We sell motion parts through our web shop to small machine builders. They keep asking for a three-phase stepper motor with its controller built in, so that they can bolt on one thing and run it from CANopen. Too many of our present drives come back, knocked about in the post or wired wrongly. The new one should survive an 80 cm drop in its padded box. A plug must not fit the wrong connector, and our returns desk must be able to open a unit with hand tools, check it and close it again.

It has to fit a NEMA 23 mount: 57 mm square flange, 38.1 mm collar 1.6 high, four M5 screws on a 66.6 mm circle, and a plain 8 mm shaft standing out 21 mm. We need 1.5 N m up to 500 rpm at 36 V, 1.7 N m holding, 3,000 rpm at most and a 1.2 degree full step. The supply is 24 to 36 V at no more than 3.5 A. Belts pull 50 N sideways at the middle of the shaft, and some loads pull 100 N outwards. Customers also want a zero mark once a turn, four 24 V signals and a two-channel safe torque off. Keep the body within 155 mm behind the flange, 65 wide and 110 high, and under 2.5 kg. It works in rooms up to 40 °C. The body should be IP54; IP41 will do at the shaft. Cables come in through M12 x 1.5 glands, on the left or the right, and there is room beside the drive for those.

Plan on 10,000 a year over the whole 57 mm family. We're a small-motor works and assemble by hand at benches. We can't keep a separate set of tools for each motor length, so the tooling has to serve them all.

**Design reasoning**

**1. Turn the brief into loads**

- The bearing centres are 62.8 mm apart, and the belt pulls 15.4 mm ahead of the front one. The front bearing carries 50 × 78.2 / 62.8 = 62 N and the rear one 12 N.
- At the front bearing the 8 mm shaft sees 50 × 15.4 / 50.3 = 15 MPa in bending, and 1,700 / 100.5 = 17 MPa in torsion. Combined they make 33 MPa, or 99 at a notch factor of 3; stainless steel 303 yields at about 240.
- 1.5 N m at 500 rpm is 79 W, from a supply limited to 36 × 3.5 = 126 W.
- For the boxed drop I assume 100 g. The 0.3 kg rotor then pushes along its axis with about 300 N, more than any working load.

**2. Put the boards behind the motor and the plugs on top**

A mated plug takes 17.6 mm above a 1.6 mm board, before its cable bends. With that board in line behind the others, the body grows from 138.9 to at least 158 mm, over the limit of 155. With everything above the motor, the height is 57 + 3 floor + 35 between boards + 19 for board and plug + 2 lid = 116 mm, over 110.

So two boards stand upright behind the motor, and the connector board lies above the front one and reaches forward over the motor. That overhang ends 0.2 mm short of the core, so one housing fits every core length.

**3. Get the torque from three rotor stacks**

Fifty rotor teeth and three phases give 360 / (6 × 50) = 1.2 degrees a step. The rated torque needs 1.5 / 0.016 = 94 N at the rotor's surface, or 21 kPa over its 45 mm of sheets.

A ring magnet has 580 mm² of face. In a stack it feeds a toothed pack with 754 mm² of surface. A single magnet for the whole rotor would have to feed three times that surface, and the field in the teeth would drop. Hence three stacks, each a 1.5 mm neodymium ring between two packs of fifteen 0.5 mm sheets.

Each of the six coils has 32 turns of 0.75 mm wire, and opposite coils are in parallel. At 5.8 A a phase the wire carries 2.9 / 0.44 = 6.6 A/mm². In series the same field would need twice the voltage, and I estimate that the parallel winding already uses nearly all of the 36 V at 500 rpm.

**4. Hold a 0.08 mm air gap**

The rotor is ground to 32 on its shaft, and the wound, varnished stator is honed to 32.16. Their tolerances leave a gap of at least 0.072.

Locating the shields on the core's outside loses, because that stamped outline has no accurate relation to the honed bore. Each shield instead enters the bore by a 2 mm spigot, turned in one setting with its bearing pocket. The spigot is 0.03 smaller than the bore.

**5. Load the bearings one way**

Two 608 bearings are pressed on the shaft and slide in the shields. A wave washer behind the rear one pushes the rotor forward with 30 N, so the 100 N outward pull lands on a solid shoulder in the front shield. A shim, picked for each core, sets the washer's height.

In a drop the washer goes flat after 0.9 mm. The rotor has 1.4 mm before it meets the rear spigot.

**6. Get the heat out without a fan**

The winding loses 3 × 5.8² × 0.09 = 9 W cold, about 12 W hot, and the boards about 3 W. Over some 0.04 m² of surface at 12 W/m²K, the case stands about 30 K above the room, before iron loss.

The six MOSFETs lie in a row against the rear cover, through a soft pad squeezed from 2 to 1.6 mm. Conduction loses about 3 × 5.8² × 0.0117 = 1.2 W in them, which makes about 3 K across the pad.

**7. Choose a metal for each casting**

The shields are aluminium A380. They sit against the hot core and hold screw preload, under which zinc creeps when warm.

The housing, lid, rear cover and inserts are zinc. It casts close to size, screw holes included, so the rear cover and inserts need no machining. Aluminium would be lighter, but the whole drive weighs about 2.0 kg and may weigh 2.5. Zinc creeps under the housing's M4 heads too; what preload stays must be worked out.

**8. Seal with foam and let metal set the squeeze**

Foam gaskets 1 mm thick are squeezed to 0.65 by metal lands, so a hard-driven screw can't crush them. Each side has a slide-in insert with two knock-outs for M12 glands, so cables enter left or right. The shaft passes an 8.6 mm hole, a gap of 0.3 all round, without a rubbing seal.

**9. Make wrong wiring hard**

CAN, signals and safety have latching headers of 12, 6 and 2 poles. On two alike tabs the supply's leads could be swapped, so supply has one keyed, latching header of two poles. Its pitch is 4.2 mm against the others' 3, and it bears 13 A behind a 10 A fuse. Upright, its longer plug would leave the leads too little of the 26 mm under the lid to bend in. So it lies on the board, with its mouth 23.3 mm from the side wall: the plug takes about 12, and 11 are left for the bend. Another 10 of the plug goes into the header, so the insert on that side is slid out while it is plugged in. The plug is to come in the box, crimped to a two-core cable with plus marked red; neither is modelled yet.

The boards join by shrouded, keyed headers, and a three-lead harness with keyed 12 A plugs carries the 5.8 A to the motor. Nothing flexes in use.

The safety inputs act separately: one cuts the gate drivers' supply, the other their enable line. A magnet on the shaft's rear end passes a Hall switch on the control board for the zero mark.

**Making**

- Stator and rotor sheets: stamped and interlocked in the die. Other core lengths take the same sheets in another count.
- Shields: die-cast, then turned on both sides, drilled or tapped, and painted. The rear one's gasket rebate is milled.
- Housing: die-cast with one slide, then milled on three joint faces, bored and tapped. Lid: die-cast and tapped for the earth screw.
- Rear cover and inserts: die-cast to finished shape. All the zinc castings are painted.
- Formers and index hub: moulded in PA6-GF30.
- Gaskets: cut with steel-rule dies. Slot liners: cut from PET film strip on a shear and folded.
- Shaft: turned, milled and ground between centres. Rotor spacers: turned from aluminium bar.
- Circuit boards: FR4, etched, placed and soldered.
- Bought: bearings, magnets, washers, screws, connectors, harness and electronic parts.

**Assembly**

1. Line up the two stator packs, add liners and formers, wind, solder on the terminal board, varnish and hone.
2. Press the rotor packs on the shaft with the magnets between them. Grind, wash, then add spacers and bearings.
3. Put shim and washer in the rear shield and seat the stator. Guide the rotor in on a mandrel, then add the front shield and four M3 × 70 tie screws.
4. Bond on the index hub, stick on the gasket and plug in the harness.
5. Screw the housing on from inside with four M4. Their heads are 2.8 high and clear the control board's pins by 1 mm; a 4 mm head would hit them.
6. Fit the control board, plug the harness into the power board behind the housing, and screw that board down.
7. Lower in the connector board. Close the rear cover, slide in the inserts, and fit the lid and earth screw.

For service, the lid alone gives access to the wiring. The rear cover gives access to the power board.

**Check against the brief**

- NEMA 23 mount and shaft: met, with flange 57, collar 38.1 × 1.6, screws on 66.6, shaft 8 × 21.
- Size: met, at 138.9 behind the flange, 57.4 wide and 96.7 high over the earth screw, against 155, 65 and 110.
- Mass: met, about 2.0 kg of 2.5.
- 1.2 degree step: met.
- 1.5 N m at 500 rpm, 1.7 N m holding: to be tested. I estimate 1.5 with hot magnets and 1.85, so the running torque has no margin. If it falls short, core and rotor need more sheets and new coils. At 24 V it falls off at a lower speed.
- 3,000 rpm: to be tested, once the torque there is worked out.
- Supply of 24 to 36 V, 3.5 A: to be tested at full load.
- 50 N sideways and 100 N pull: met in strength, by the shaft stresses and the solid front shoulder. Pull and preload make 130 N; along its axis a 608 bears about 340, a quarter of its static rating. Bearing life is to be tested.
- Air gap: to be measured on first units. If every fit, run-out and magnetic pull is at its worst together, I estimate that 0.067 of the 0.072 is used. The belt's bending of the shaft must still be added.
- Rooms of 40 °C: to be tested, once iron loss, which isn't in my sum, is worked out.
- IP54 body, IP41 shaft: to be tested. The likeliest leaks are the core's joints, which have no gasket, and the narrow lid foam beside the rear screws. If they leak, add sealant and wider foam.
- 80 cm drop: to be tested, once the box is designed to keep it within 100 g.
- Plugs that can't be mixed up: to be tested for the four headers. A larger plug can't enter a smaller header, but a smaller one might be forced part-way into a larger. If one can, the smaller headers must change. The supply's two leads share one keyed plug, which enters one way only. At the cable's other end, on the user's power supply, they can still be swapped, and only the red mark guards against it. This stays open until the boards get reverse-polarity protection.
- Opening with hand tools: met; the covers are held by screws. Whether used foam seals again is to be tested.
- Glands left or right: met. The force to break out a knock-out is to be tested.
- Safe torque off, zero mark, signals and CANopen: only headers, Hall switch and its magnet are drawn; circuits and firmware must follow, to be tested.
- 10,000 a year on shared tooling: met for the sheet dies, moulds and casting dies. A steel-rule die for the slot liners would change with the core length. Unfolded, the liners are plain rectangles, so they are cut from film strip on a shear with an adjustable stop instead. Bench time isn't worked out yet.

Two limits stay open, and the buyer must be asked about both. An inward push above 30 N moves the rotor back, so any push must stay below that and couplings mustn't be hammered on. And the surge clamp absorbs the rotor's own 1.9 J, but a heavy load that feeds energy back needs an outside braking resistor unit.

There is no holding brake in the drive, so a hanging load can drop without power, or when the safe torque off acts. We must therefore offer a separate spring-applied 24 V brake for the load's side of the belt, picked to hold twice the load's torque there, and the manual must allow hanging loads only with it. Neither exists in the model yet. One of the four 24 V signals releases it through a relay, only while the motor has torque. If the brake takes 0.05 s to close after a power cut, the load first falls 9.81 × 0.05² / 2 = 0.0123 m. Twice the load's torque then slows it only as fast as it sped up, so it falls as far again, about 25 mm in all; the real fall is to be tested.

design.py (build123d, millimetres) builds the pieces and their assembly, and ends with product, the parts list, where each made piece names the folder of its shop programs. Its other words: bodies: what moves as one, the first standing still; joins: how the copies of a body hold; joints: a tree, each at 0 in the pose drawn; flexible: thin and springy; cables: drawn only; order: each copy with the way it comes from, and how far; show: about six seconds of the product at work; in_place: wound, tied or threaded where it sits; yearly: how many are made in a year; spec: the ratings, loads, sizes and flows of such a product; drives: what moves each axis; tools: tool points with their payload; tolerances: datums, sizes and fits that matter, by piece. Part 1 of 2:

FILE: design.py
"""Integrated three-phase stepper drive: 57 mm flange, three rotor stacks, 24 to 36 V, CANopen.

The flange face is x = 0 and the shaft points to +x. Motor pieces and upright boards have their own z along the shaft.
"""
import math
from functools import cache

from build123d import *


# ---- Mounting face, NEMA 23
FLANGE_W, FLANGE_T, FLANGE_R = 57, 5, 4.5
COLLAR_D, COLLAR_H = 38.1, 1.6  # centring collar
MOUNT_PCD, MOUNT_D = 66.6, 5.2
SHAFT_D, SHAFT_OUT = 8, 21
AXIS_Z = FLANGE_W / 2
BODY_L = 138.9

# ---- Motor, outside
FRONT_L, CORE_L, REAR_L = 8.6, 56, 19.4
CORE_W = 56.6
GROOVE_WALL, GROOVE_R, SHOULDER_R = 18.9, 4.6, 3.2  # corner grooves; they clear the head of an M5 cap screw by 0.3
REAR_FLANGE_T, REAR_FLANGE_R = 5.9, 2
FRONT_DRAFT, REAR_DRAFT = 1.3, 0.6
CORE_FRONT_X = -FRONT_L
CORE_REAR_X = CORE_FRONT_X - CORE_L
MOTOR_REAR_X = CORE_REAR_X - REAR_L

# ---- Stator
SHEET = 0.5
STATOR_SHEETS, STATOR_PACKS = round(CORE_L / SHEET), 2
PACK_SHEETS = STATOR_SHEETS // STATOR_PACKS  # the die interlocks each pack, and counts sheets in or out to hold the core's length within 0.3
INTERLOCK_D, INTERLOCK_H, INTERLOCK_PRESS = 2, 0.25, 0.02  # a half-sheared peg, tight in the pit of the next sheet
SEAM = 0.15  # the sheet that ends a pack stands back, and shows as a seam
POLES, POLE_TEETH, POLE_TOOTH_PITCH = 6, 8, 7.05
POLE_W, SHOE_R, SLOT_R, SLOT_CORNER, SLOT_MOUTH = 7.5, 18.2, 24.5, 0.6, 2.2  # the slot's floor is flat, so the shoe thickens to 2.4 behind the teeth at the pole
TOOTH_GAP, TOOTH_H = 1.2, 0.8
TIE_AT, TIE_HOLE, TIE_L = (24.5, 15.8), 3.4, 70
TIE_SINK_D, TIE_SINK = 6, 3.3
LINER_PLAY, LINER_T = 0.05, 0.25
FORMER_T, FORMER_H, FORMER_DRAFT = 0.9, 5.6, 0.5
FORMER_IN_R, FORMER_OUT_R, GUARD_R, GUARD_W = 17.1, 25.4, 18.1, 12
LINER_L = CORE_L + 2 * FORMER_T
COIL_IN_R, COIL_BUILD, WIRE_D, COIL_TURNS = 18.6, 5, 0.75, 32  # opposite coils in parallel: 0.09 ohm a phase; wound for the rated torque up to 500 rpm at 36 V
TERMINAL_H, TERMINAL_OUT_R, TERMINAL_IN_R = 6.2, 25.2, 17.8  # the ring board that joins the coils lies this far behind the core
COIL_END_R, COIL_END_HOLE, COIL_END_OUT = (20.2, 23), 1, 0.6  # start and finish of each coil
TONGUE_AT, TONGUE_W, TONGUE_PLAY = (20, 160, 270), 4, 0.1  # unevenly spaced, so that the board fits one way only

# ---- Rotor
ROTOR_D, AIR_GAP, ROTOR_TEETH = 32, 0.08, 50  # the rotor is ground on its shaft and the wound stator is honed, both to IT6; the shields' spigots are turned to IT7
BORE_D = ROTOR_D + 2 * AIR_GAP
STACKS, HALF_SHEETS, ROTOR_INTERLOCK_R = 3, 15, 10.5  # each half of a stack is one interlocked pack
MAGNET_D, MAGNET_T = 29, 1.5
STACK_L = 2 * HALF_SHEETS * SHEET + MAGNET_T
ROTOR_L = STACKS * STACK_L
SEAT_D, SEAT_FLAT, SEAT_PRESS = 10, 4.3, 0.02  # round and flat are both tight, so the flat clocks the packs without play; a comb in their teeth guides them on
SEAT_INSET, SEAT_SPARE = 2.5, (0.6, 0.3)  # spare seat at the front and rear: the packs are sorted to a total within 0.4, and never bear on a spacer
SEAT_FRONT_X = CORE_FRONT_X - SEAT_INSET
ROTOR_FRONT_X = SEAT_FRONT_X - SEAT_SPARE[0]
ROTOR_REAR_X = ROTOR_FRONT_X - ROTOR_L
SEAT_REAR_X = ROTOR_REAR_X - SEAT_SPARE[1]
STUB_D, STUB_FLAT, STUB_L, HUB_PLAY = 6, 2.4, 5.5, 0.14
SHAFT_CHAMFER, CENTRE_D, CENTRE_ANGLE = 0.5, 2.5, 60  # a centre hole in each end, for grinding
SPACER_D, SPACER_BORE, SPACER_L = 12, 8.1, 2.7
BEARING_D, BEARING_W, BEARING_RING_D, BALL_D = 22, 7, 12.5, 4  # 608-2Z, clearance C3
BEARING_PRESS = 0.004  # seats 8 k5, pockets 22 H7
FRONT_BEARING_X = SEAT_FRONT_X + SPACER_L
REAR_BEARING_X = SEAT_REAR_X - SPACER_L - BEARING_W
WAVE_OD, WAVE_ID, WAVE_T, WAVE_H = 21.6, 17.8, 0.3, 1.2  # 2.06 high when free: 30 N of preload. Pushed flat, it lets the rotor back 0.9, of 1.4 that is clear
SHIM_OD, SHIM_ID, SHIM_T = 21.6, 16, 0.5  # picked from 0.1 to 0.9 to suit the measured length of the core
SHIM_X = REAR_BEARING_X - WAVE_H - SHIM_T
HUB_X, HUB_L, HUB_D = -82.8, 6, 10
INDEX_DISC_D, INDEX_DISC_T, INDEX_R = 19, 3, 6.5
INDEX_MAGNET_D, INDEX_MAGNET_T = 3, 2  # passes the Hall switch at 2.3, with about 40 mT for the 7 that it needs

# ---- End shields, inside
STOCK, GATE_STOCK = 0.4, 0.6  # left on cast faces for machining; more on the face that takes the gate
FIT = 0.03  # comes off each spigot
LEAD_IN, CAST_R, ROOT_R = 0.3, 0.8, 0.5
ROOM_R, FRONT_WEB, REAR_WEB, CORE_DRAFT = 25.7, 2.1, 2.6, 2
BOSS_D, RIB_W, SPIGOT_H, SPIGOT_RELIEF = 28, 6, 2, 0.3
SHAFT_HOLE, RELIEF_D, RELIEF_H = 8.6, 18, 0.5
DIAPHRAGM_T, DIAPHRAGM_HOLE = 2.2, 14
PILOT_D, PILOT_H, PILOT_BORE = 25, 2.6, 20.5
JOINT_SQUARE, JOINT_HOLE, JOINT_BOSS_D, JOINT_BOSS_H = 35, 4.5, 7.5, 10.9  # four M4 hold the housing
JOINT_SCREW_L = 10  # with low heads, which stand clear of the stacker's pins on the control board
JOINT_FACE, JOINT_FACE_R = 46, 4  # it is drawn against this square, metal to metal; the gasket lies round it
MOTOR_SOCKET_R, SOCKET_WINDOW_AT, SOCKET_WINDOW = 21.6, 20.2, (12, 8.6)  # the motor's socket looks out through the rear wall, with 0.5 of room round its plug
TIE_THREAD, JOINT_THREAD = 9.8, 8.2

# ---- Housing
GASKET_T, GASKET_GAP = 1, 0.65  # closed-cell EPDM foam, squeezed 35%
FRONT_X = MOTOR_REAR_X
REAR_X, NOSE_X = -131.4, -64.8
PARTING_Z, TOP_Z = 57.6, 85.6  # the die parts level with the underside of the nose
HOUSING_W, DRAFT, NOSE_R, FOOT_R = 57.4, 0.5, 3.4, 1
PARTING_STEP = 0.1  # the parting shows as a line along each side
STEP_X, STEP_Z, STEP = -73.8, 60, 0.15  # the nose's corner posts stand back a little
WINDOW_X, WINDOW_L, SILL_Z, WINDOW_R = -97.4, 43, 61.6, 2.5
SCREW_Y = 25.6
LID_SCREW_X = (-128.6, -68.2)
COVER_SCREW_Z = (2.8, 58)
# Inside of the housing
WALL, INNER_DRAFT, BOX_R = 3, 0.7, (8, 5)  # front and rear corners differ, so that the lid's lip enters one way only
BOX_HALF, BOX_X, FLOOR_Z, THROAT_X = 23.1, (-128.4, -68), 59.4, -88.7
BAY_HALF, BAY_TOP, BAY_BACK_X = 25.2, 75.5, -123
RAIL_Y, RAIL_Z, FOOT_RAIL_Z = 21.6, 54, 6.8
SLOT_Y, SLOT_W, SLOT_DEPTH, SLOT_FLARE = 26.15, 2.1, 2.5, 4  # the groove that an insert slides in; it flares, so that the cord meets it only in the last 10
CORD_W, CORD_GAP, CORD_SINK = 2, 1.3, 0.1
LEAD_WINDOW, WINDOW_AT = (16, 10), 19.8
POST_D, STANDOFF_BOSS_D, LUG_W, LUG_L, REST_D = 6.4, 6, 3.4, 6, 4
COVER_THREAD, BOARD_THREAD, POST_CORE = 7, 5.2, (2, 2.1, 6.2)  # the posts lie too deep for a drill, so their holes are cored: floor, mouth and depth
INSERT_PLAY = 0.15
STOP_PLAY, STOP_W, STOP_H = 0.2, 1.5, 1.4  # a rim on the insert's back stands in the window, and stops it before the cord is unloaded
KNOCKOUT_D, KNOCKOUT_AT, KNOCKOUT_GROOVE, KNOCKOUT_WEB = 12.3, (10, 13), 1.6, 0.65  # two in each insert, for M12 x 1.5 cable glands (EN 62444) and their nuts
NICK_X, NICK_W, NICK_H = -3, 4.4, 0.7

# ---- Lid and rear cover
HEIGHT, LID_REAR_X, LID_DRAFT = 91.8, -134.8, 1.5
LID_Z = TOP_Z + GASKET_GAP
LID_H = HEIGHT - LID_Z
EDGE_R, RECESS_D, RECESS_H = 0.6, 6.2, 4
SEAT_H, FOOT_SEAT_H = 4.4 - GASKET_GAP, 3.8 - GASKET_GAP  # under the heads of the screws
EARTH_AT, EARTH_PAD_D, EARTH_PAD_H = (-76, 18.5), 8.4, 0.4
EARTH_BOSS_D, EARTH_BOSS_L, EARTH_CORE, EARTH_THREAD = 8.6, 5, (2.8, 8), 7.8  # the hole is blind, so that it doesn't pass the gasket by
COVER_X = REAR_X - GASKET_GAP
COVER_H, COVER_R, COVER_CROWN_Z = BODY_L + COVER_X, 370, 37
SKIN, LIP_H, LIP_T, LIP_PLAY = 2.2, 1.4, 1.2, 0.2  # wall and locating lip of both
SCREW_HOLE = 3.1  # cored, at its wide end
LAND_D, GASKET_PLAY = 4.5, 0.15  # a land round each screw seats on the housing and sets the gasket's squeeze

# ---- Boards
PCB_T, PCB_R, PCB_HOLE, PITCH, PIN_HOLE = 1.6, 2, 2.7, 2.54, 1
STANDOFF_AT, STANDOFF_L, STANDOFF_AF, STANDOFF_STUD = (20.5, 11), 35, 5, 6
CONTROL_X, CONTROL_SIZE, LEAD_NOTCH = -93.8, (48, 40), (12, 5)
POWER_X = CONTROL_X - STANDOFF_L - PCB_T
POWER_W, POWER_NECK_W, POWER_Y = 46, 39, (-19.6, 23.2, 44.5)
CONNECTOR_X, CONNECTOR_Z, CONNECTOR_INSET = sum(BOX_X) / 2, 61.8, 0.8  # the box's walls guide it down; 26.2 is free above it, and a mated plug takes 17.6
FLOAT_HOLE = 3.5  # the riser places the connector board, and its screws only clamp it
POST_X, POST_Y, REST_AT = (-112, -86.6), 18.5, (-74, 16)
HEADER_WAYS, SOCKET_W, SOCKET_H, BAR_T, PIN_W, PIN_OUT, TAIL = 12, 5, 8.5, 2.54, 0.64, 6, 3
SHROUD_H, SHROUD_WALL, SHROUD_PLAY, SHROUD_LEAD, KEY_W = 7.9, 1.3, 0.1, 0.9, 3.6  # a shroud catches its socket from 1 off, before the pins touch
STACKER_Y, RISER_RISE, RISER_BACK = -16, 5.08, 1
HEADER_PLAY = 0.5  # no header bottoms on its socket
RISER_Y = CONNECTOR_Z - AXIS_Z - SOCKET_H - HEADER_PLAY - BAR_T - RISER_BACK - PITCH / 2
RISER_X = POWER_X + PCB_T + RISER_RISE - CONNECTOR_X
PHASE_Y = 11.6
FET_SIZE, FET_PITCH, FET_Y = (5.1, 6, 1), 6.2, 2.2
PAD_SIZE, PAD_GAP = (38, 8, 2), 1.6
LATCH_PITCH, LATCH_H, LATCH_ENDS, CAVITY_W, CAVITY_H = 3, 9.9, 3.65, 2.55, 7  # Micro-Fit 3.0
PHASE_W, PLUG_H, RAMP_Z, RAMP_OUT = 4.4, 7.7, 7, 1.4
CAN_AT, SIGNAL_AT, STO_AT = (22.5, 0), (-2, -4.8), (-2, 4.8)
CAN_TURN, SIGNAL_TURN, STO_TURN = 180, -90, 90  # each latch faces 10 or more of free room
SUPPLY_AT, SUPPLY_SIZE, SUPPLY_PITCH, SUPPLY_CAVITY = (-18.5, -13), (5.4, 12.8, 9.6), 4.2, (3.6, 10)  # Mini-Fit Jr., lying: its mouth is 23.3 from the box's wall, for the plug's 12 and the leads' bend
SUPPLY_PINS, SUPPLY_PIN_W, SUPPLY_HOLE, SUPPLY_PEG_Y, SUPPLY_PEG_HOLE = (-1.1, -6.6), 1.07, 1.8, 6.2, 3  # pins and peg, from the back of its body
LEAD_D, LEAD_BEND, LEAD_LOOP = 1.6, 5, (-102, 10.5)  # the leads' spare loop, (x, y)

# ---- Screws: thread -> pitch, tap drill
THREADS = {2.5: (0.45, 2.05), 3: (0.5, 2.5), 4: (0.7, 3.3)}
DRILL_POINT = 140
LOCK_WASHER_T, EARTH_WASHER_T = 0.9, 0.5

UP = (Align.CENTER, Align.CENTER, Align.MIN)
DOWN = (Align.CENTER, Align.CENTER, Align.MAX)


def lean(length, degrees):
    return length * math.tan(math.radians(degrees))


def polar(radius, degrees):
    return radius * math.cos(math.radians(degrees)), radius * math.sin(math.radians(degrees))


def grid(x, y):
    return [(x, y), (-x, y), (-x, -y), (x, -y)]


def pin_grid(ways, pitch):
    return [((n - (ways - 1) / 2) * pitch, side * pitch / 2) for n in range(ways) for side in (-1, 1)]


def drill_depth(thread, length):
    """Depth of the full diameter under a tapped hole."""
    return length + 2 * THREADS[thread][0]


TIE_HOLES = [(TIE_AT[0], TIE_AT[1]), (-TIE_AT[1], TIE_AT[0]), (-TIE_AT[0], -TIE_AT[1]), (TIE_AT[1], -TIE_AT[0])]
STATOR_INTERLOCKS = [(y, x) for x, y in TIE_HOLES]
ROTOR_INTERLOCKS = [polar(ROTOR_INTERLOCK_R, 45 + 90 * k) for k in range(4)]
MOUNT_HOLES = [polar(MOUNT_PCD / 2, 45 + 90 * k) for k in range(4)]
JOINT_HOLES = grid(JOINT_SQUARE / 2, JOINT_SQUARE / 2)
STANDOFFS = grid(*STANDOFF_AT)
LID_SCREWS = [(x, side * SCREW_Y) for x in LID_SCREW_X for side in (-1, 1)]
COVER_SCREWS = [(side * SCREW_Y, z) for z in COVER_SCREW_Z for side in (-1, 1)]
LID_RECESSES = [(0, -1), (0, 1), (1, -1), (1, 1)]  # the sides toward which each screw's recess is open
COVER_RECESSES = [(-1, -1), (1, -1), (-1, 0), (1, 0)]
COVER_SEATS = [FOOT_SEAT_H, FOOT_SEAT_H, SEAT_H, SEAT_H]
POSTS = [(x, side * POST_Y) for x in POST_X for side in (-1, 1)]
RESTS = [(REST_AT[0], side * REST_AT[1]) for side in (-1, 1)]
FETS = [((k - 2.5) * FET_PITCH, FET_Y) for k in range(6)]
PHASE_PINS = [(k * LATCH_PITCH, PHASE_Y) for k in (-1, 0, 1)]
MOTOR_PINS = [(k * LATCH_PITCH, MOTOR_SOCKET_R) for k in (-1, 0, 1)]
COIL_ENDS = [[polar(radius, k * 360 / POLES) for radius in COIL_END_R] for k in range(POLES)]
LATCH_HEADERS = [(CAN_AT, CAN_TURN, 6), (SIGNAL_AT, SIGNAL_TURN, 3), (STO_AT, STO_TURN, 1)]
TERMINAL_X = CORE_REAR_X - TERMINAL_H
TOP_HALF = HOUSING_W / 2 - lean(TOP_Z - PARTING_Z, DRAFT)
FOOT_HALF = HOUSING_W / 2 - PARTING_STEP - lean(PARTING_Z, DRAFT)
PEDESTAL_H = COVER_X - (POWER_X - FET_SIZE[2] - PAD_GAP)


def across(x):
    """The plane square to the shaft at x, with its origin on the axis."""
    return Plane((x, 0, AXIS_Z), x_dir=(0, 1, 0), z_dir=(1, 0, 0))


def backward(x, z=AXIS_Z):
    """The same plane facing the rear."""
    return Plane((x, 0, z), x_dir=(0, -1, 0), z_dir=(-1, 0, 0))


def turned(*points):
    """A body of revolution about z through (radius, z) points."""
    with BuildPart() as body:
        with BuildSketch(Plane.XZ):
            Polygon(*points, align=None)
        revolve(axis=Axis.Z)
    return body.part


def drafted(outline, amount, angle, z=0.0):
    """The outline, laid at height z and extruded up or down, with its sides leaning in by the draft angle."""
    with BuildPart() as body:
        with BuildSketch(Plane.XY.offset(z)):
            add(outline)
        extrude(amount=amount)
        sides = body.faces().filter_by(Plane.XY, reverse=True)
        draft(sides, Plane((0, 0, z), z_dir=(0, 0, amount)), angle)
    return body.part


@cache
def tapped_hole(thread, length):
    """A blind tapped hole down from z = 0, with its lead-in and drill point."""
    r, core, deep = thread / 2, THREADS[thread][1] / 2, drill_depth(thread, length)
    return turned((0, 0), (r + 0.2, 0), (r, -0.2), (r, -length), (core, -length), (core, -deep), (0, -deep - lean(core, 90 - DRILL_POINT / 2)))


# ================================================================ Motor

def core_outline(grow=0.0):
    """The square with four grooved corners that the stator and both shields share."""
    half, wall = CORE_W / 2 + grow, GROOVE_WALL + grow
    with BuildSketch() as outline:
        Rectangle(2 * half, 2 * wall)
        Rectangle(2 * wall, 2 * half)
        corners = outline.vertices().group_by(lambda v: round(math.hypot(v.X, v.Y), 3))
        fillet(corners[1], SHOULDER_R + grow)
        fillet(outline.vertices().sort_by_distance((0, 0, 0))[:4], GROOVE_R - grow)
    return outline.sketch


def winding_slots(inset=0.0):
    with BuildSketch() as slots:
        Circle(SLOT_R - inset)
        RegularPolygon(SHOE_R + inset, POLES, major_radius=False, mode=Mode.SUBTRACT)
        with PolarLocations(SLOT_R, POLES):
            Rectangle(SLOT_R, POLE_W + 2 * inset, mode=Mode.SUBTRACT)
        fillet(slots.vertices(), SLOT_CORNER - inset)
    return slots.sketch


def slot_mouths(width, out_to):
    with BuildSketch() as mouths:
        with PolarLocations(out_to - 3, POLES, start_angle=180 / POLES):
            Rectangle(6, width)
    return mouths.sketch


def toothed_bore(stock=0.0):
    with BuildSketch() as bore:
        Circle(BORE_D / 2 - stock)
        add(slot_mouths(SLOT_MOUTH, SHOE_R + 1))
        for gap in range(POLE_TEETH - 1):
            with PolarLocations(BORE_D / 2, POLES, start_angle=(gap + 1 - POLE_TEETH / 2) * POLE_TOOTH_PITCH):
                Rectangle(2 * TOOTH_H, TOOTH_GAP)
    return bore.sketch


def stator_section(grow=0.0):
    with BuildSketch() as section:
        add(core_outline(grow))
        add(winding_slots(), mode=Mode.SUBTRACT)
        add(toothed_bore(), mode=Mode.SUBTRACT)
        with Locations(*TIE_HOLES):
            Circle(TIE_HOLE / 2, mode=Mode.SUBTRACT)
    return section.sketch


def flatted_bore(diameter, flat):
    with BuildSketch() as bore:
        Circle(diameter / 2)
        with Locations((0, flat)):
            Rectangle(diameter, diameter, align=(Align.CENTER, Align.MIN), mode=Mode.SUBTRACT)
    return bore.sketch


def rotor_section(stock=0.0):
    """The teeth stand a quarter pitch off the flat, so a pack that is turned over is half a pitch on; the comb takes none the wrong way up."""
    with BuildSketch() as section:
        Circle(ROTOR_D / 2 + stock)
        with PolarLocations(ROTOR_D / 2, ROTOR_TEETH, start_angle=90 + 90 / ROTOR_TEETH):
            Rectangle(2 * TOOTH_H, TOOTH_GAP, mode=Mode.SUBTRACT)
        add(flatted_bore(SEAT_D, SEAT_FLAT), mode=Mode.SUBTRACT)
    return section.sketch


def lamination(section, interlocks):
    """A sheet with pegs above and pits below."""
    with BuildPart() as sheet:
        extrude(section, amount=SHEET)
        with Locations(*interlocks):
            Cylinder(INTERLOCK_D / 2, INTERLOCK_H, align=UP, mode=Mode.SUBTRACT)
            with Locations((0, 0, SHEET)):
                Cylinder((INTERLOCK_D + INTERLOCK_PRESS) / 2, INTERLOCK_H, align=UP)
    return sheet.part


def end_sheet(section, interlocks):
    """Ends a pack: it is pierced for the last pegs."""
    with BuildPart() as sheet:
        extrude(section, amount=SHEET)
        with Locations(*interlocks):
            Hole(INTERLOCK_D / 2)
    return sheet.part


def make_stator_lamination():
    return lamination(stator_section(), STATOR_INTERLOCKS)


def make_stator_end_sheet():
    return end_sheet(stator_section(-SEAM), STATOR_INTERLOCKS)


def make_rotor_lamination():
    return lamination(rotor_section(), ROTOR_INTERLOCKS)


def make_rotor_end_sheet():
    return end_sheet(rotor_section(), ROTOR_INTERLOCKS)


def make_slot_liner():
    """Film, folded to line the slot that follows the pole on +x. It reaches through both formers, and locates them."""
    with BuildPart() as liner:
        with BuildSketch():
            add(winding_slots(LINER_PLAY))
            add([winding_slots(LINER_PLAY + LINER_T), slot_mouths(SLOT_MOUTH, SHOE_R + 1)], mode=Mode.SUBTRACT)
            Polygon((0, 0), polar(CORE_W, 0), polar(CORE_W, 360 / POLES), align=None, mode=Mode.INTERSECT)
        extrude(amount=LINER_L)
    return liner.part


def former_rim(height):
    slope = lean(height - FORMER_T, FORMER_DRAFT)
    return turned((FORMER_OUT_R, FORMER_T), (FORMER_OUT_R - slope, height), (SLOT_R + slope, height), (SLOT_R, FORMER_T))


def make_coil_former():
    """Lies on the front end of the core, and carries the end turns."""
    with BuildPart() as former:
        with BuildSketch():
            Circle(FORMER_OUT_R)
            Circle(FORMER_IN_R, mode=Mode.SUBTRACT)
            add([winding_slots(), slot_mouths(SLOT_MOUTH + 0.4, SHOE_R + 1)], mode=Mode.SUBTRACT)
        extrude(amount=FORMER_T)
        with BuildSketch(Plane.XY.offset(FORMER_T)):  # guards that keep the end turns off the rotor
            with PolarLocations(GUARD_R, POLES):
                Rectangle(6, GUARD_W)
            Circle(GUARD_R, mode=Mode.INTERSECT)
            Circle(FORMER_IN_R, mode=Mode.SUBTRACT)
        extrude(amount=FORMER_H - FORMER_T, taper=FORMER_DRAFT)
        add(former_rim(FORMER_H))
    return former.part


def make_terminal_former():
    """The rear former: its higher rim carries the terminal board between three tongues."""
    with BuildPart() as former:
        add(make_coil_former())
        add(former_rim(TERMINAL_H + PCB_T))
        with BuildSketch(Plane.XY.offset(TERMINAL_H)):
            Circle(FORMER_OUT_R + 1)
            with Locations(*[Rot(0, 0, angle) * Pos(SLOT_R, 0) for angle in TONGUE_AT]):
                Rectangle(6, TONGUE_W, mode=Mode.SUBTRACT)
        extrude(amount=PCB_T, mode=Mode.SUBTRACT)
    return former.part


def make_coil():
    """All turns round the pole that points to +x, with both wire ends, drawn as one body"""
    lining = LINER_PLAY + LINER_T
    with BuildPart() as coil:
        with BuildSketch(Plane.YZ):
            RectangleRounded(POLE_W + 2 * (lining + COIL_BUILD), LINER_L + 2 * COIL_BUILD, COIL_BUILD)
        extrude(amount=SLOT_R)
        with BuildSketch():  # the winding needle's lane stays free
            Circle(SLOT_R - lining)
            Circle(COIL_IN_R, mode=Mode.SUBTRACT)
            add(slot_mouths(SLOT_MOUTH, SLOT_R - 1), mode=Mode.SUBTRACT)
        extrude(amount=LINER_L, both=True, mode=Mode.INTERSECT)
        with BuildSketch():  # the lined pole
            Circle(SLOT_R)
            add(winding_slots(lining), mode=Mode.SUBTRACT)
        extrude(amount=LINER_L / 2, both=True, mode=Mode.SUBTRACT)
        with BuildSketch(Plane.XY.offset(-LINER_L / 2)):
            with Locations(*COIL_ENDS[0]):
                Circle(WIRE_D / 2)
        extrude(amount=FORMER_T - TERMINAL_H - PCB_T - COIL_END_OUT)
    return coil.part


def bearing_boss(height):
    """Stands on z = 0. Its six ribs reach the stator's poles and are turned to a spigot."""
    grow = lean(height, CORE_DRAFT)
    with BuildSketch() as root:
        with PolarLocations(BOSS_D / 2, POLES):
            Rectangle(8, RIB_W + 2 * grow)
        Circle(BORE_D / 2 + STOCK + grow, mode=Mode.INTERSECT)
        Circle(BOSS_D / 2 + grow)
        fillet(root.vertices().filter_by(lambda v: abs(v.Y) > 0.1), 1)
    return drafted(root.sketch, height, CORE_DRAFT)


def boss_root(shield, floor):
    level = shield.edges().filter_by_position(Axis.Z, floor - 0.01, floor + 0.01)
    return level.filter_by(lambda edge: math.hypot(edge.center().X, edge.center().Y) < SHOE_R)


def cored_hole(diameter, depth, floor_r=0.0):
    """A tapered hole down from z = 0."""
    with BuildPart() as hole:
        Cone(diameter / 2 - lean(depth, CORE_DRAFT), diameter / 2, depth, align=DOWN)
        if floor_r:
            fillet(hole.edges().sort_by(Axis.Z)[0], floor_r)
    return hole.part


def shield_body(length, flange_t, flange_r, angle):
    """The outside of a shield as cast, with stock on both ends: a square flange, and the grooved body that narrows from it to the stator at z = 0."""
    grow, start = lean(GATE_STOCK, angle), -length - GATE_STOCK
    with BuildSketch() as flange:
        RectangleRounded(FLANGE_W + 2 * grow, FLANGE_W + 2 * grow, flange_r + grow)
    with BuildPart() as body:
        add(drafted(flange.sketch, GATE_STOCK + flange_t, angle, start))
        add(drafted(core_outline((FLANGE_W - CORE_W) / 2 + grow), STOCK - start, angle, start))
    return body.part


def stator_seat(depth):
    """What the lathe takes from a shield's inner side: the joint face at z = 0, the spigot above it, and a bearing pocket of that depth."""
    spigot, pocket = (BORE_D - FIT) / 2, BEARING_D / 2
    return turned((0, -depth), (pocket, -depth), (pocket, SPIGOT_H - LEAD_IN), (pocket + LEAD_IN, SPIGOT_H), (spigot - LEAD_IN, SPIGOT_H), (spigot, SPIGOT_H - LEAD_IN),
                  (spigot, -SPIGOT_RELIEF), (SHOE_R, -SPIGOT_RELIEF), (SHOE_R, 0), (FLANGE_W, 0), (FLANGE_W, 5), (0, 5))


def spigot_face(diameter, height):
    """What the lathe takes from a shield's outer side: the face at z = 0, round a spigot."""
    r = diameter / 2
    return turned((0, height), (r - LEAD_IN, height), (r, height - LEAD_IN), (r, 0), (FLANGE_W, 0), (FLANGE_W, height + 2), (0, height + 2))


FRONT_POCKET = FRONT_BEARING_X + BEARING_W - CORE_FRONT_X  # depth of each pocket from its joint face
REAR_POCKET = CORE_REAR_X - SHIM_X


@cache
def front_shield_casting():
    """z = 0 is the face toward the stator, and the flange lies below it."""
    tip, floor = SPIGOT_H + STOCK, FRONT_WEB - FRONT_L
    with BuildPart() as casting:
        add(shield_body(FRONT_L, FLANGE_T, FLANGE_R, FRONT_DRAFT))
        with BuildSketch(Plane.XY.offset(-FRONT_L - GATE_STOCK)):
            Circle(COLLAR_D / 2 + GATE_STOCK)
        extrude(amount=GATE_STOCK - STOCK - COLLAR_H, taper=5)
        with Locations((0, 0, STOCK)):
            add(cored_hole(2 * ROOM_R, STOCK - floor, CAST_R), mode=Mode.SUBTRACT)  # room for the end turns
        with Locations((0, 0, floor)):
            add(bearing_boss(tip - floor))
        fillet(boss_root(casting, floor), ROOT_R)
        with Locations((0, 0, tip)):
            add(cored_hole(BEARING_D - 1.5 * STOCK, tip + FRONT_POCKET - STOCK), mode=Mode.SUBTRACT)
            add(cored_hole(SHAFT_HOLE - STOCK / 2, 2 * FRONT_L), mode=Mode.SUBTRACT)
    return casting.part


def make_front_shield():
    with BuildPart() as shield:
        add(front_shield_casting())
        add(stator_seat(FRONT_POCKET), mode=Mode.SUBTRACT)
        Cylinder(RELIEF_D / 2, FRONT_POCKET + RELIEF_H, align=DOWN, mode=Mode.SUBTRACT)  # the shoulder meets the outer ring only
        Hole(SHAFT_HOLE / 2)
        with Locations(Location((0, 0, -FRONT_L), (180, 0, 0))):
            add(spigot_face(COLLAR_D, COLLAR_H), mode=Mode.SUBTRACT)
            with Locations(*MOUNT_HOLES):
                Hole(MOUNT_D / 2)
            with Locations(*TIE_HOLES):
                CounterBoreHole(TIE_HOLE / 2, TIE_SINK_D / 2, TIE_SINK)
    return shield.part


@cache
def rear_shield_casting():
    """z = 0 is the face toward the stator, and the housing's seat lies below it."""
    tip, floor, back = SPIGOT_H + STOCK, REAR_WEB - REAR_L, -REAR_L - PILOT_H - STOCK
    with BuildPart() as casting:
        add(shield_body(REAR_L, REAR_FLANGE_T, REAR_FLANGE_R, REAR_DRAFT))
        with BuildSketch(Plane.XY.offset(-REAR_L - GATE_STOCK)):
            Circle(PILOT_D / 2 + GATE_STOCK)
        extrude(amount=GATE_STOCK - STOCK - PILOT_H, taper=5)
        with Locations((0, 0, STOCK)):
            add(cored_hole(2 * ROOM_R, STOCK - floor, ROOT_R), mode=Mode.SUBTRACT)  # room for the end turns and the terminal board
        with Locations((0, 0, floor)):
            add(bearing_boss(tip - floor))
        fillet(boss_root(casting, floor), ROOT_R)
        with BuildSketch(Plane.XY.offset(floor)):
            with Locations(*JOINT_HOLES):
                Circle(JOINT_BOSS_D / 2)
        extrude(amount=JOINT_BOSS_H - REAR_WEB, taper=CORE_DRAFT)
        with Locations((0, 0, tip)):
            add(cored_hole(BEARING_D - 1.5 * STOCK, tip + REAR_POCKET - STOCK), mode=Mode.SUBTRACT)
            add(cored_hole(DIAPHRAGM_HOLE, REAR_L), mode=Mode.SUBTRACT)
        with Locations(Location((0, 0, back), (180, 0, 0))):
            add(cored_hole(PILOT_BORE, -back - REAR_POCKET - DIAPHRAGM_T, CAST_R), mode=Mode.SUBTRACT)
        with BuildSketch(Plane.XY.offset(floor + ROOT_R)):
            with Locations((0, SOCKET_WINDOW_AT)):
                RectangleRounded(*SOCKET_WINDOW, 1.5)
        extrude(amount=-ROOT_R - REAR_WEB - GATE_STOCK, taper=CORE_DRAFT, mode=Mode.SUBTRACT)
    return casting.part


def make_rear_shield():
    with BuildPart() as shield:
        add(rear_shield_casting())
        add(stator_seat(REAR_POCKET), mode=Mode.SUBTRACT)
        Hole(DIAPHRAGM_HOLE / 2)
        with Locations(*TIE_HOLES):
            add(tapped_hole(3, TIE_THREAD), mode=Mode.SUBTRACT)
        with Locations(Location((0, 0, -REAR_L), (180, 0, 0))):
            add(spigot_face(PILOT_D - FIT, PILOT_H), mode=Mode.SUBTRACT)
            with Locations(*JOINT_HOLES):
                add(tapped_hole(4, JOINT_THREAD), mode=Mode.SUBTRACT)
        with BuildSketch(Plane.XY.offset(-REAR_L)):  # rebate for the gasket
            Rectangle(2 * FLANGE_W, 2 * FLANGE_W)
            RectangleRounded(JOINT_FACE, JOINT_FACE, JOINT_FACE_R, mode=Mode.SUBTRACT)
        extrude(amount=GASKET_GAP, mode=Mode.SUBTRACT)
    return shield.part


def shaft_profile():
    """(radius, z) from the output end to the index end; z = 0 is the flange face."""
    journal, seat, stub, end = SHAFT_D / 2, (SEAT_D + SEAT_PRESS) / 2, (STUB_D - HUB_PLAY) / 2, HUB_X - STUB_L
    return [(journal - SHAFT_CHAMFER, SHAFT_OUT), (journal, SHAFT_OUT - SHAFT_CHAMFER), (journal, SEAT_FRONT_X), (seat - LEAD_IN, SEAT_FRONT_X), (seat, SEAT_FRONT_X - LEAD_IN),
            (seat, SEAT_REAR_X + LEAD_IN), (seat - LEAD_IN, SEAT_REAR_X), (journal, SEAT_REAR_X), (journal, HUB_X + LEAD_IN), (journal - LEAD_IN, HUB_X),
            (stub, HUB_X), (stub, end + LEAD_IN), (stub - LEAD_IN, end)]


BEARING_SEATS = [(REAR_BEARING_X, SEAT_REAR_X), (SEAT_FRONT_X, FRONT_BEARING_X + BEARING_W)]
CENTRE_DEPTH = lean(CENTRE_D / 2, 90 - CENTRE_ANGLE / 2)


def make_shaft():
    end = HUB_X - STUB_L
    with BuildPart() as shaft:
        add(turned((0, SHAFT_OUT - CENTRE_DEPTH), (CENTRE_D / 2, SHAFT_OUT), *shaft_profile(), (CENTRE_D / 2, end), (0, end + CENTRE_DEPTH)))
        for start, stop in BEARING_SEATS:
            with Locations((0, 0, start)):
                Cylinder((SHAFT_D + BEARING_PRESS) / 2, stop - start, align=UP)
        for flat, start, length in ((SEAT_FLAT + SEAT_PRESS / 2, SEAT_REAR_X, SEAT_FRONT_X - SEAT_REAR_X), (STUB_FLAT - HUB_PLAY / 2, end, STUB_L)):
            with Locations((0, flat, start)):
                Box(SEAT_D, SEAT_D, length, align=(Align.CENTER, Align.MIN, Align.MIN), mode=Mode.SUBTRACT)
    return shaft.part


def ring(outside, bore, height, edge=0.0):
    with BuildPart() as part:
        Cylinder(outside / 2, height, align=UP)
        Hole(bore / 2)
        if edge:
            chamfer(part.edges().filter_by(GeomType.CIRCLE), edge)
    return part.part


def make_rotor_spacer():
    """The bore's chamfers clear the root of the shaft's shoulder."""
    with BuildPart() as spacer:
        Cylinder(SPACER_D / 2, SPACER_L, align=UP)
        Hole(SPACER_BORE / 2)
        chamfer(spacer.edges().filter_by(GeomType.CIRCLE).group_by(SortBy.RADIUS)[0], LEAD_IN)
    return spacer.part


def make_index_hub():
    """z = 0 meets the shaft's shoulder; the magnet lies flush in the far face."""
    with BuildPart() as hub:
        with BuildSketch(Plane.XY.offset(HUB_L - INDEX_DISC_T)):
            Circle(HUB_D / 2)
        extrude(amount=INDEX_DISC_T - HUB_L, taper=CORE_DRAFT)
        with BuildSketch(Plane.XY.offset(HUB_L - INDEX_DISC_T)):
            Circle(INDEX_DISC_D / 2)
        extrude(amount=INDEX_DISC_T, taper=CORE_DRAFT)
        fillet(hub.edges().filter_by(GeomType.CIRCLE).group_by(Axis.Z)[1].sort_by(SortBy.RADIUS)[0], CAST_R)
        with BuildSketch():
            add(flatted_bore(STUB_D, STUB_FLAT))
        extrude(amount=HUB_L, mode=Mode.SUBTRACT)
        Cone(STUB_D / 2 + LEAD_IN, STUB_FLAT - 0.2, STUB_D / 2 + LEAD_IN - STUB_FLAT + 0.2, align=UP, mode=Mode.SUBTRACT)
        with Locations((0, INDEX_R, HUB_L)):
            Hole((INDEX_MAGNET_D + HUB_PLAY) / 2, INDEX_MAGNET_T)
    return hub.part


# ================================================================ Housing and covers

def plan(x0, x1, half, front_r, rear_r=0.0):
    """A rectangle seen from above, with its corners rounded."""
    with BuildSketch() as outline:
        with Locations(((x0 + x1) / 2, 0)):
            Rectangle(x1 - x0, 2 * half)
        fillet(outline.vertices().group_by(Axis.X)[-1], front_r)
        if rear_r:
            fillet(outline.vertices().group_by(Axis.X)[0], rear_r)
    return outline.sketch


def box_outline(inset=0.0):
    """The top opening."""
    return plan(BOX_X[0] + inset, BOX_X[1] - inset, BOX_HALF - inset, BOX_R[0] - inset, BOX_R[1] - inset)


def bay_outline(inset=0.0, top=BAY_TOP):
    """The rear opening, (y, z). Rails along its sides take the cover's screws."""
    wide, narrow, low = BAY_HALF - inset, RAIL_Y - inset, WALL + inset
    side = [(narrow, low), (narrow, FOOT_RAIL_Z + inset), (wide, FOOT_RAIL_Z + inset), (wide, RAIL_Z - inset)]
    if top > RAIL_Z:
        side += [(narrow, RAIL_Z - inset), (narrow, top - inset)]
    with BuildSketch() as outline:
        Polygon(*side, *[(-y, z) for y, z in reversed(side)], align=None)
        fillet(outline.vertices(), 0.8)
    return outline.sketch


def window_outline(grow=0.0, top=TOP_Z, flare=DRAFT):
    """The side window, (x, z) from the middle of its sill; it widens upward."""
    half, high = WINDOW_L / 2 + grow, top - SILL_Z
    with BuildSketch() as outline:
        Polygon((-half, -grow), (half, -grow), (half + lean(high + grow, flare), high), (-half - lean(high + grow, flare), high), align=None)
        fillet(outline.vertices().group_by(Axis.Y)[0], WINDOW_R + grow)
    return outline.sketch


def wedge(grow, thickness, top):
    """The groove's outline as a plate that thickens upward by the draft; its origin is the middle of the sill."""
    foot, high = thickness / 2, top - SILL_Z
    head = foot + lean(high + SLOT_DEPTH, DRAFT)
    with BuildPart() as plate:
        with BuildSketch(Plane.XZ):
            add(window_outline(grow, top, SLOT_FLARE))
        extrude(amount=thickness, both=True)
        with BuildSketch(Plane.YZ):
            Polygon((-foot, -SLOT_DEPTH), (foot, -SLOT_DEPTH), (head, high), (-head, high), align=None)
        extrude(amount=WINDOW_L, both=True, mode=Mode.INTERSECT)
    return plate.part


@cache
def board_bay():
    """The room that the die's slide forms from the rear, with the pilot bore and the holes of the front wall."""
    mouth, wall = Plane.YZ.offset(REAR_X - STOCK), FRONT_X - WALL
    with BuildPart() as bay:
        with BuildSketch(mouth):
            add(bay_outline(top=RAIL_Z))
        extrude(amount=wall - REAR_X + STOCK, taper=INNER_DRAFT)
        with BuildSketch(mouth):
            add(bay_outline())
        extrude(amount=BAY_BACK_X - REAR_X + STOCK, taper=INNER_DRAFT)
        with BuildSketch(across(wall)):  # bosses for the control board
            with Locations(*STANDOFFS):
                Circle(STANDOFF_BOSS_D / 2)
        extrude(amount=CONTROL_X + PCB_T - wall, taper=CORE_DRAFT, mode=Mode.SUBTRACT)
        with Locations(backward(CONTROL_X + PCB_T)), Locations(*STANDOFFS):  # lead-ins for the standoffs
            Cone(0.4, 1.6, 1.2, align=DOWN)
        with BuildSketch(across(wall)):
            Circle(PILOT_D / 2 - LEAD_IN)
            with Locations((0, WINDOW_AT)):
                RectangleRounded(*LEAD_WINDOW, 3)
        extrude(amount=WALL + 1, taper=CORE_DRAFT)
    return bay.part


@cache
def connector_box():
    """The room that the upper half of the die forms, with the windows and their grooves."""
    top, low = TOP_Z + STOCK, RAIL_Z - 2
    with BuildPart() as box:
        with BuildSketch(Plane.XY.offset(top)):
            add(box_outline())
        extrude(amount=low - top, taper=INNER_DRAFT)
        with BuildSketch(Plane.XY.offset(low)):  # the floor over the motor
            with Locations((THROAT_X, 0)):
                Rectangle(NOSE_X - THROAT_X, HOUSING_W, align=(Align.MIN, Align.CENTER))
        extrude(amount=FLOOR_Z - low, taper=CORE_DRAFT, mode=Mode.SUBTRACT)
        with BuildSketch(Plane.XY.offset(low)):  # posts for the connector board, and rests under its front end
            with Locations(*POSTS):
                Circle(POST_D / 2)
            with Locations(*RESTS):
                Circle(REST_D / 2)
        extrude(amount=CONNECTOR_Z - low, taper=CORE_DRAFT, mode=Mode.SUBTRACT)
        with BuildSketch(Plane.XY.offset(low)):  # the rear posts hang on lugs
            with Locations((POST_X[0], POST_Y + LUG_L / 2), (POST_X[0], -POST_Y - LUG_L / 2)):
                Rectangle(LUG_W, LUG_L)
        extrude(amount=FLOOR_Z - low, taper=CORE_DRAFT, mode=Mode.SUBTRACT)
        with Locations(*[(x, y, CONNECTOR_Z) for x, y in POSTS]):
            Cone(POST_CORE[0] / 2, POST_CORE[1] / 2, POST_CORE[2], align=DOWN)
        for y in (-SLOT_Y, SLOT_Y):
            with BuildSketch(Plane.XZ.offset(y)):
                with Locations((WINDOW_X, SILL_Z)):
                    add(window_outline(top=top))
            extrude(amount=SLOT_Y - BOX_HALF + 1, both=True)
        with Locations((WINDOW_X, -SLOT_Y, SILL_Z), (WINDOW_X, SLOT_Y, SILL_Z)):
            add(wedge(SLOT_DEPTH, SLOT_W, top))
    return box.part


@cache
def housing_casting():
    parting, half, back = Plane.XY.offset(PARTING_Z), HOUSING_W / 2, REAR_X - 3
    with BuildPart() as casting:
        with BuildSketch(parting):
            with Locations((FRONT_X + 0.8, 0)):
                Rectangle(FRONT_X + 0.8 - back, HOUSING_W - 2 * PARTING_STEP, align=(Align.MAX, Align.CENTER))
        extrude(amount=-PARTING_Z, taper=DRAFT)
        fillet(casting.edges().filter_by(Axis.X).group_by(Axis.Z)[0], FOOT_R)
        with BuildSketch(parting):
            add(plan(back, NOSE_X, half, NOSE_R))
        extrude(amount=STEP_Z - PARTING_Z, taper=DRAFT)
        with BuildSketch(parting):
            add(plan(back, NOSE_X - STEP, half - STEP, NOSE_R - STEP))
            with Locations((STEP_X, 0)):
                Rectangle(STEP_X - back, HOUSING_W, align=(Align.MAX, Align.CENTER))
        extrude(amount=TOP_Z + STOCK - PARTING_Z, taper=DRAFT)
        split(bisect_by=Plane.YZ.offset(REAR_X - STOCK))
        add(board_bay(), mode=Mode.SUBTRACT)
        add(connector_box(), mode=Mode.SUBTRACT)
    return casting.part


def make_housing():
    with BuildPart() as housing:
        add(housing_casting())
        split(bisect_by=Plane.YZ.offset(REAR_X))
        split(bisect_by=Plane.XY.offset(TOP_Z), keep=Keep.BOTTOM)
        with Locations((FRONT_X, 0, PARTING_Z)):  # the motor's seat
            Box(2, 2 * HOUSING_W, 2 * PARTING_Z, align=(Align.MIN, Align.CENTER, Align.MAX), mode=Mode.SUBTRACT)
        with Locations(across(FRONT_X)):
            CounterSinkHole(PILOT_D / 2, PILOT_D / 2 + LEAD_IN, WALL + 1, 90)
            with Locations(*JOINT_HOLES):
                Hole(JOINT_HOLE / 2, WALL + 1)
            with Locations(*STANDOFFS):  # M2.5, through; they come out inside the gasket
                CounterSinkHole(2.5 / 2, 2.5 / 2 + 0.2, FRONT_X - CONTROL_X, 90)
        with Locations(backward(REAR_X, 0)):
            with Locations(*COVER_SCREWS):
                add(tapped_hole(2.5, COVER_THREAD), mode=Mode.SUBTRACT)
        with Locations(*[(x, y, TOP_Z) for x, y in LID_SCREWS]):
            add(tapped_hole(2.5, COVER_THREAD), mode=Mode.SUBTRACT)
        with Locations(*[(x, y, CONNECTOR_Z) for x, y in POSTS]):
            CounterSinkHole(2.5 / 2, 2.5 / 2 + 0.2, BOARD_THREAD, 90)
    return housing.part


def lid_outline(inset=0.0):
    back = HOUSING_W / 2 - TOP_HALF + inset  # the housing leans in by its draft
    return plan(LID_REAR_X + inset, NOSE_X - back, TOP_HALF - inset, NOSE_R - back, 1)


def open_round(radius, side_x, side_y):
    """A circle that is drawn out toward one side, or toward two at a corner."""
    with BuildSketch() as outline:
        Circle(radius)
        with Locations(*[(x * radius, y * radius) for x, y in ((side_x, 0), (0, side_y), (side_x, side_y)) if x or y]):
            Rectangle(2 * radius, 2 * radius)
    return outline.sketch


def screw_recess(sides, seat):
    """Takes a screw's head above z = 0 and its shank below."""
    with BuildPart() as recess:
        with BuildSketch(Plane.XY.offset(RECESS_H)):
            add(open_round(RECESS_D / 2 + lean(RECESS_H, CORE_DRAFT), *sides))
        extrude(amount=-RECESS_H, taper=CORE_DRAFT)
        add(cored_hole(SCREW_HOLE, seat + GASKET_GAP))
    return recess.part


def screw_land():
    with BuildPart() as land:
        Cone(LAND_D / 2 - lean(GASKET_GAP, CORE_DRAFT), LAND_D / 2, GASKET_GAP, align=DOWN)
    return land.part


@cache
def lid_casting():
    """z = 0 lies on the gasket."""
    with BuildPart() as lid:
        extrude(lid_outline(), amount=LID_H, taper=LID_DRAFT)
        fillet(lid.edges().group_by(Axis.Z)[-1], EDGE_R)
        add(drafted(box_outline(LIP_PLAY), -LIP_H, CORE_DRAFT))
        with BuildPart(mode=Mode.SUBTRACT) as hollow:
            add(drafted(box_outline(LIP_PLAY + LIP_T), LIP_H + LID_H - SKIN, CORE_DRAFT, -LIP_H))
            fillet(hollow.edges().group_by(Axis.Z)[-1], CAST_R)
        with Locations(Location((*EARTH_AT, LID_H - SKIN / 2), (0, 0, 180))):  # boss and pad of the earth screw
            add(cored_hole(EARTH_BOSS_D, LID_H - SKIN / 2 + EARTH_BOSS_L))
        with BuildSketch(Plane.XY.offset(LID_H)):
            with Locations(EARTH_AT):
                Circle(EARTH_PAD_D / 2)
        extrude(amount=EARTH_PAD_H, taper=20)
        with Locations((*EARTH_AT, LID_H + EARTH_PAD_H)):
            add(cored_hole(*EARTH_CORE), mode=Mode.SUBTRACT)
        with Locations(*LID_SCREWS):
            add(screw_land())
        for at, sides in zip(LID_SCREWS, LID_RECESSES):
            with Locations((*at, SEAT_H)):
                add(screw_recess(sides, SEAT_H), mode=Mode.SUBTRACT)
    return lid.part


def make_lid():
    with BuildPart() as lid:
        add(lid_casting())
        with Locations((*EARTH_AT, LID_H + EARTH_PAD_H)):
            add(tapped_hole(4, EARTH_THREAD), mode=Mode.SUBTRACT)
    return lid.part


def rear_outline(inset=0.0):
    """The housing's rear face, (y, z)."""
    side = [(FOOT_HALF - inset, inset), (HOUSING_W / 2 - inset, PARTING_Z), (TOP_HALF - inset, TOP_Z - inset)]
    with BuildSketch() as outline:
        Polygon(*side, *[(-y, z) for y, z in reversed(side)], align=None)
        ends = outline.vertices().group_by(Axis.Y)
        fillet(ends[0] + ends[-1], FOOT_R)
    return outline.sketch


def bow(height):
    """The cylinder that the rear cover is crowned to."""
    return Solid.make_cylinder(COVER_R, 2 * HOUSING_W, Plane((-HOUSING_W, COVER_CROWN_Z, height - COVER_R), x_dir=(0, 0, -1), z_dir=(1, 0, 0)))


def make_rear_cover():
    """z = 0 lies on the gasket, and y is the height above the underside."""
    with BuildPart() as cover:
        extrude(rear_outline(), amount=COVER_H + 1, taper=LID_DRAFT)
        add(bow(COVER_H), mode=Mode.INTERSECT)
        fillet(cover.faces().sort_by(Axis.Z)[-1].edges(), EDGE_R)
        add(drafted(bay_outline(LIP_PLAY), -LIP_H, CORE_DRAFT))
        with BuildPart(mode=Mode.SUBTRACT) as hollow:
            add(drafted(bay_outline(LIP_PLAY + LIP_T), LIP_H + COVER_H, CORE_DRAFT, -LIP_H))
            add(bow(COVER_H - SKIN), mode=Mode.INTERSECT)
            fillet(hollow.faces().sort_by(Axis.Z)[-1].edges(), CAST_R / 2)
        with BuildSketch(Plane.XY.offset(COVER_H - 1)):  # pedestal that takes the bridge's heat
            with Locations((0, AXIS_Z + FET_Y)):
                RectangleRounded(PAD_SIZE[0] + 2, PAD_SIZE[1] + 2, 2)
        extrude(amount=PEDESTAL_H - COVER_H + 1, taper=5)
        fillet(cover.edges(Select.NEW), ROOT_R)
        with Locations(*COVER_SCREWS):
            add(screw_land())
        for at, sides, seat in zip(COVER_SCREWS, COVER_RECESSES, COVER_SEATS):
            with Locations((*at, seat)):
                add(screw_recess(sides, seat), mode=Mode.SUBTRACT)
    return cover.part

def make_side_insert():
    """Plain outside, which faces -y. The user breaks out a disc for each cable's gland."""
    top, back = TOP_Z - SILL_Z, SLOT_W / 2 - INSERT_PLAY
    floor, r = KNOCKOUT_WEB - back - lean(KNOCKOUT_AT[1] + SLOT_DEPTH, DRAFT), KNOCKOUT_D / 2
    with BuildPart() as insert:
        add(wedge(SLOT_DEPTH - CORD_GAP, 2 * back, TOP_Z))
        with BuildSketch(Plane.XZ.offset(-back)):  # the stop rim
            add(window_outline(-STOP_PLAY))
            add(window_outline(-STOP_PLAY - STOP_W), mode=Mode.SUBTRACT)
        extrude(amount=-STOP_H, taper=CORE_DRAFT)
        with Locations(*[Location((side * KNOCKOUT_AT[0], floor, KNOCKOUT_AT[1]), (-90, 0, 0)) for side in (-1, 1)]):  # grooves round the discs
            add(turned((r, 0), (r + 0.2, SLOT_W), (r - KNOCKOUT_GROOVE - 0.6, SLOT_W), (r - KNOCKOUT_GROOVE + 0.6, 0)), mode=Mode.SUBTRACT)
        with BuildSketch(Plane.XZ.offset(0.5)):  # a nick to lift it by
            with Locations((NICK_X, top)):
                Ellipse(NICK_W / 2, NICK_H)
        extrude(amount=SLOT_W, mode=Mode.SUBTRACT)
    return insert.part


def make_insert_cord():
    """A square strip, stuck round three edges of an insert; the groove squeezes it 35%. It is drawn at its free size."""
    edge = SLOT_DEPTH - CORD_GAP - CORD_SINK
    with BuildPart() as cord:
        with BuildSketch(Plane.XZ):
            add(window_outline(edge + CORD_W, flare=SLOT_FLARE))
            add(window_outline(edge, flare=SLOT_FLARE), mode=Mode.SUBTRACT)
        extrude(amount=CORD_W / 2, both=True)
    return cord.part


def make_lid_gasket():
    with BuildPart() as gasket:
        with BuildSketch():
            add(lid_outline(0.1))
            add(box_outline(), mode=Mode.SUBTRACT)
            for at, sides in zip(LID_SCREWS, LID_RECESSES):
                with Locations(at):
                    add(open_round(LAND_D / 2 + GASKET_PLAY, *sides), mode=Mode.SUBTRACT)
        extrude(amount=GASKET_T)
    return gasket.part


def make_cover_gasket():
    with BuildPart() as gasket:
        with BuildSketch():
            add(rear_outline())
            add(bay_outline(), mode=Mode.SUBTRACT)
            for at, sides in zip(COVER_SCREWS, COVER_RECESSES):
                with Locations(at):
                    add(open_round(LAND_D / 2 + GASKET_PLAY, *sides), mode=Mode.SUBTRACT)
        extrude(amount=GASKET_T)
    return gasket.part


def make_motor_gasket():
    with BuildPart() as gasket:
        with BuildSketch():
            RectangleRounded(2 * FOOT_HALF, 2 * FOOT_HALF, REAR_FLANGE_R)
            RectangleRounded(JOINT_FACE + 2 * GASKET_PLAY, JOINT_FACE + 2 * GASKET_PLAY, JOINT_FACE_R + GASKET_PLAY, mode=Mode.SUBTRACT)
            with Locations((0, WINDOW_AT + LEAD_WINDOW[1] / 2)):
                RectangleRounded(LEAD_WINDOW[0], 2 * LEAD_WINDOW[1], 3, align=(Align.CENTER, Align.MAX), mode=Mode.SUBTRACT)
        extrude(amount=GASKET_T)
    return gasket.part


# ================================================================ Boards: the underside is z = 0

def latch_pins(ways):
    """Contacts and board pegs of a two-row latching header, which lies along y with its latch toward +x."""
    end = (ways + 1) * LATCH_PITCH / 2
    return [(y, x) for x, y in pin_grid(ways, LATCH_PITCH)], [(2.44, end), (2.44, -end)]


def make_terminal_board():
    with BuildPart() as board:
        with BuildSketch():
            Circle(TERMINAL_OUT_R)
            with Locations(*[Rot(0, 0, angle) * Pos(SLOT_R - TONGUE_PLAY + 3, 0) for angle in TONGUE_AT]):
                RectangleRounded(6, TONGUE_W + 2 * TONGUE_PLAY + 0.4, 0.5, mode=Mode.SUBTRACT)
            Circle(TERMINAL_IN_R, mode=Mode.SUBTRACT)
        extrude(amount=PCB_T)
        with Locations(*[end for ends in COIL_ENDS for end in ends]):
            Hole(COIL_END_HOLE / 2)
        with Locations(*MOTOR_PINS):
            Hole(PIN_HOLE / 2)
    return board.part


def make_control_board():
    with BuildPart() as board:
        with BuildSketch():
            RectangleRounded(*CONTROL_SIZE, PCB_R)
            with Locations((0, CONTROL_SIZE[1] / 2)):  # the phase leads pass here
                RectangleRounded(LEAD_NOTCH[0], 2 * LEAD_NOTCH[1], PCB_R, mode=Mode.SUBTRACT)
        extrude(amount=PCB_T)
        with Locations(*STANDOFFS):
            Hole(PCB_HOLE / 2)
        with Locations(*[(x, y + STACKER_Y) for x, y in pin_grid(HEADER_WAYS, PITCH)]):
            Hole(PIN_HOLE / 2)
    return board.part


def make_power_board():
    foot, shoulder, top = POWER_Y
    with BuildPart() as board:
        with BuildSketch() as outline:
            with Locations((0, foot)):
                Rectangle(POWER_W, shoulder - foot, align=(Align.CENTER, Align.MIN))
                Rectangle(POWER_NECK_W, top - foot, align=(Align.CENTER, Align.MIN))
            levels = outline.vertices().group_by(Axis.Y)
            fillet(levels[0] + levels[-1], PCB_R)
            fillet(outline.vertices().filter_by_position(Axis.Y, shoulder - 0.1, shoulder + 0.1), 1)
        extrude(amount=PCB_T)
        with Locations(*STANDOFFS):
            Hole(PCB_HOLE / 2)
        with Locations(*[(x, y + row) for x, y in pin_grid(HEADER_WAYS, PITCH) for row in (STACKER_Y, RISER_Y)]):
            Hole(PIN_HOLE / 2)
        with Locations(*PHASE_PINS):
            Hole(PIN_HOLE / 2)
    return board.part


def make_connector_board():
    with BuildPart() as board:
        with BuildSketch():
            with Locations((-CONNECTOR_X, 0)):
                add(box_outline(CONNECTOR_INSET))
        extrude(amount=PCB_T)
        with Locations(*[(x - CONNECTOR_X, y) for x, y in POSTS]):
            Hole(FLOAT_HOLE / 2)
        with Locations(*[(RISER_X + y, x) for x, y in pin_grid(HEADER_WAYS, PITCH)]):
            Hole(PIN_HOLE / 2)
        for at, turn, ways in LATCH_HEADERS:
            with Locations(Location(at, turn)), Locations(*[place for some in latch_pins(ways) for place in some]):
                Hole(PIN_HOLE / 2)
        with Locations(*[(SUPPLY_AT[0], SUPPLY_AT[1] + y) for y in SUPPLY_PINS]):
            Hole(SUPPLY_HOLE / 2)
        with Locations((SUPPLY_AT[0], SUPPLY_AT[1] + SUPPLY_PEG_Y)):
            Hole(SUPPLY_PEG_HOLE / 2)
    return board.part


# ================================================================ Bought parts

def shank(thread, length):
    tip = 0.12 * thread
    return [(thread / 2, 0), (thread / 2, tip - length), (thread / 2 - tip, -length), (0, -length)]


def pan_screw(thread, length):
    """ISO 7045."""
    head, high = {2.5: (5, 2.1), 4: (8, 3.1)}[thread]
    with BuildPart() as screw:
        with BuildSketch(Plane.XZ):
            with BuildLine():
                Polyline((head / 2, 0.45 * high), (head / 2, 0), *shank(thread, length), (0, high), (0.25 * head, high))
                RadiusArc((0.25 * head, high), (head / 2, 0.45 * high), 0.3 * head)
            make_face()
        revolve(axis=Axis.Z)
        with BuildPart(mode=Mode.SUBTRACT):  # cross recess
            with Locations((0, 0, high)):
                Box(head, 0.12 * head, high, align=DOWN)
                Box(0.12 * head, head, high, align=DOWN)
                Cone(0.1 * head, 0.28 * head, 0.7 * high, align=DOWN, mode=Mode.INTERSECT)
    return screw.part


def cap_screw(thread, length):
    """M3 to ISO 4762; M4 to DIN 7984, with a low head."""
    head, high, key = {3: (5.5, 3, 2.5), 4: (7, 2.8, 2.5)}[thread]
    with BuildPart() as screw:
        add(turned((0, high), (head / 2 - 0.1 * thread, high), (head / 2, high - 0.1 * thread), (head / 2, 0), *shank(thread, length)))
        with BuildSketch(Plane.XY.offset(high)):
            RegularPolygon(key / 2, 6, major_radius=False)
        extrude(amount=-0.55 * thread, mode=Mode.SUBTRACT)
    return screw.part
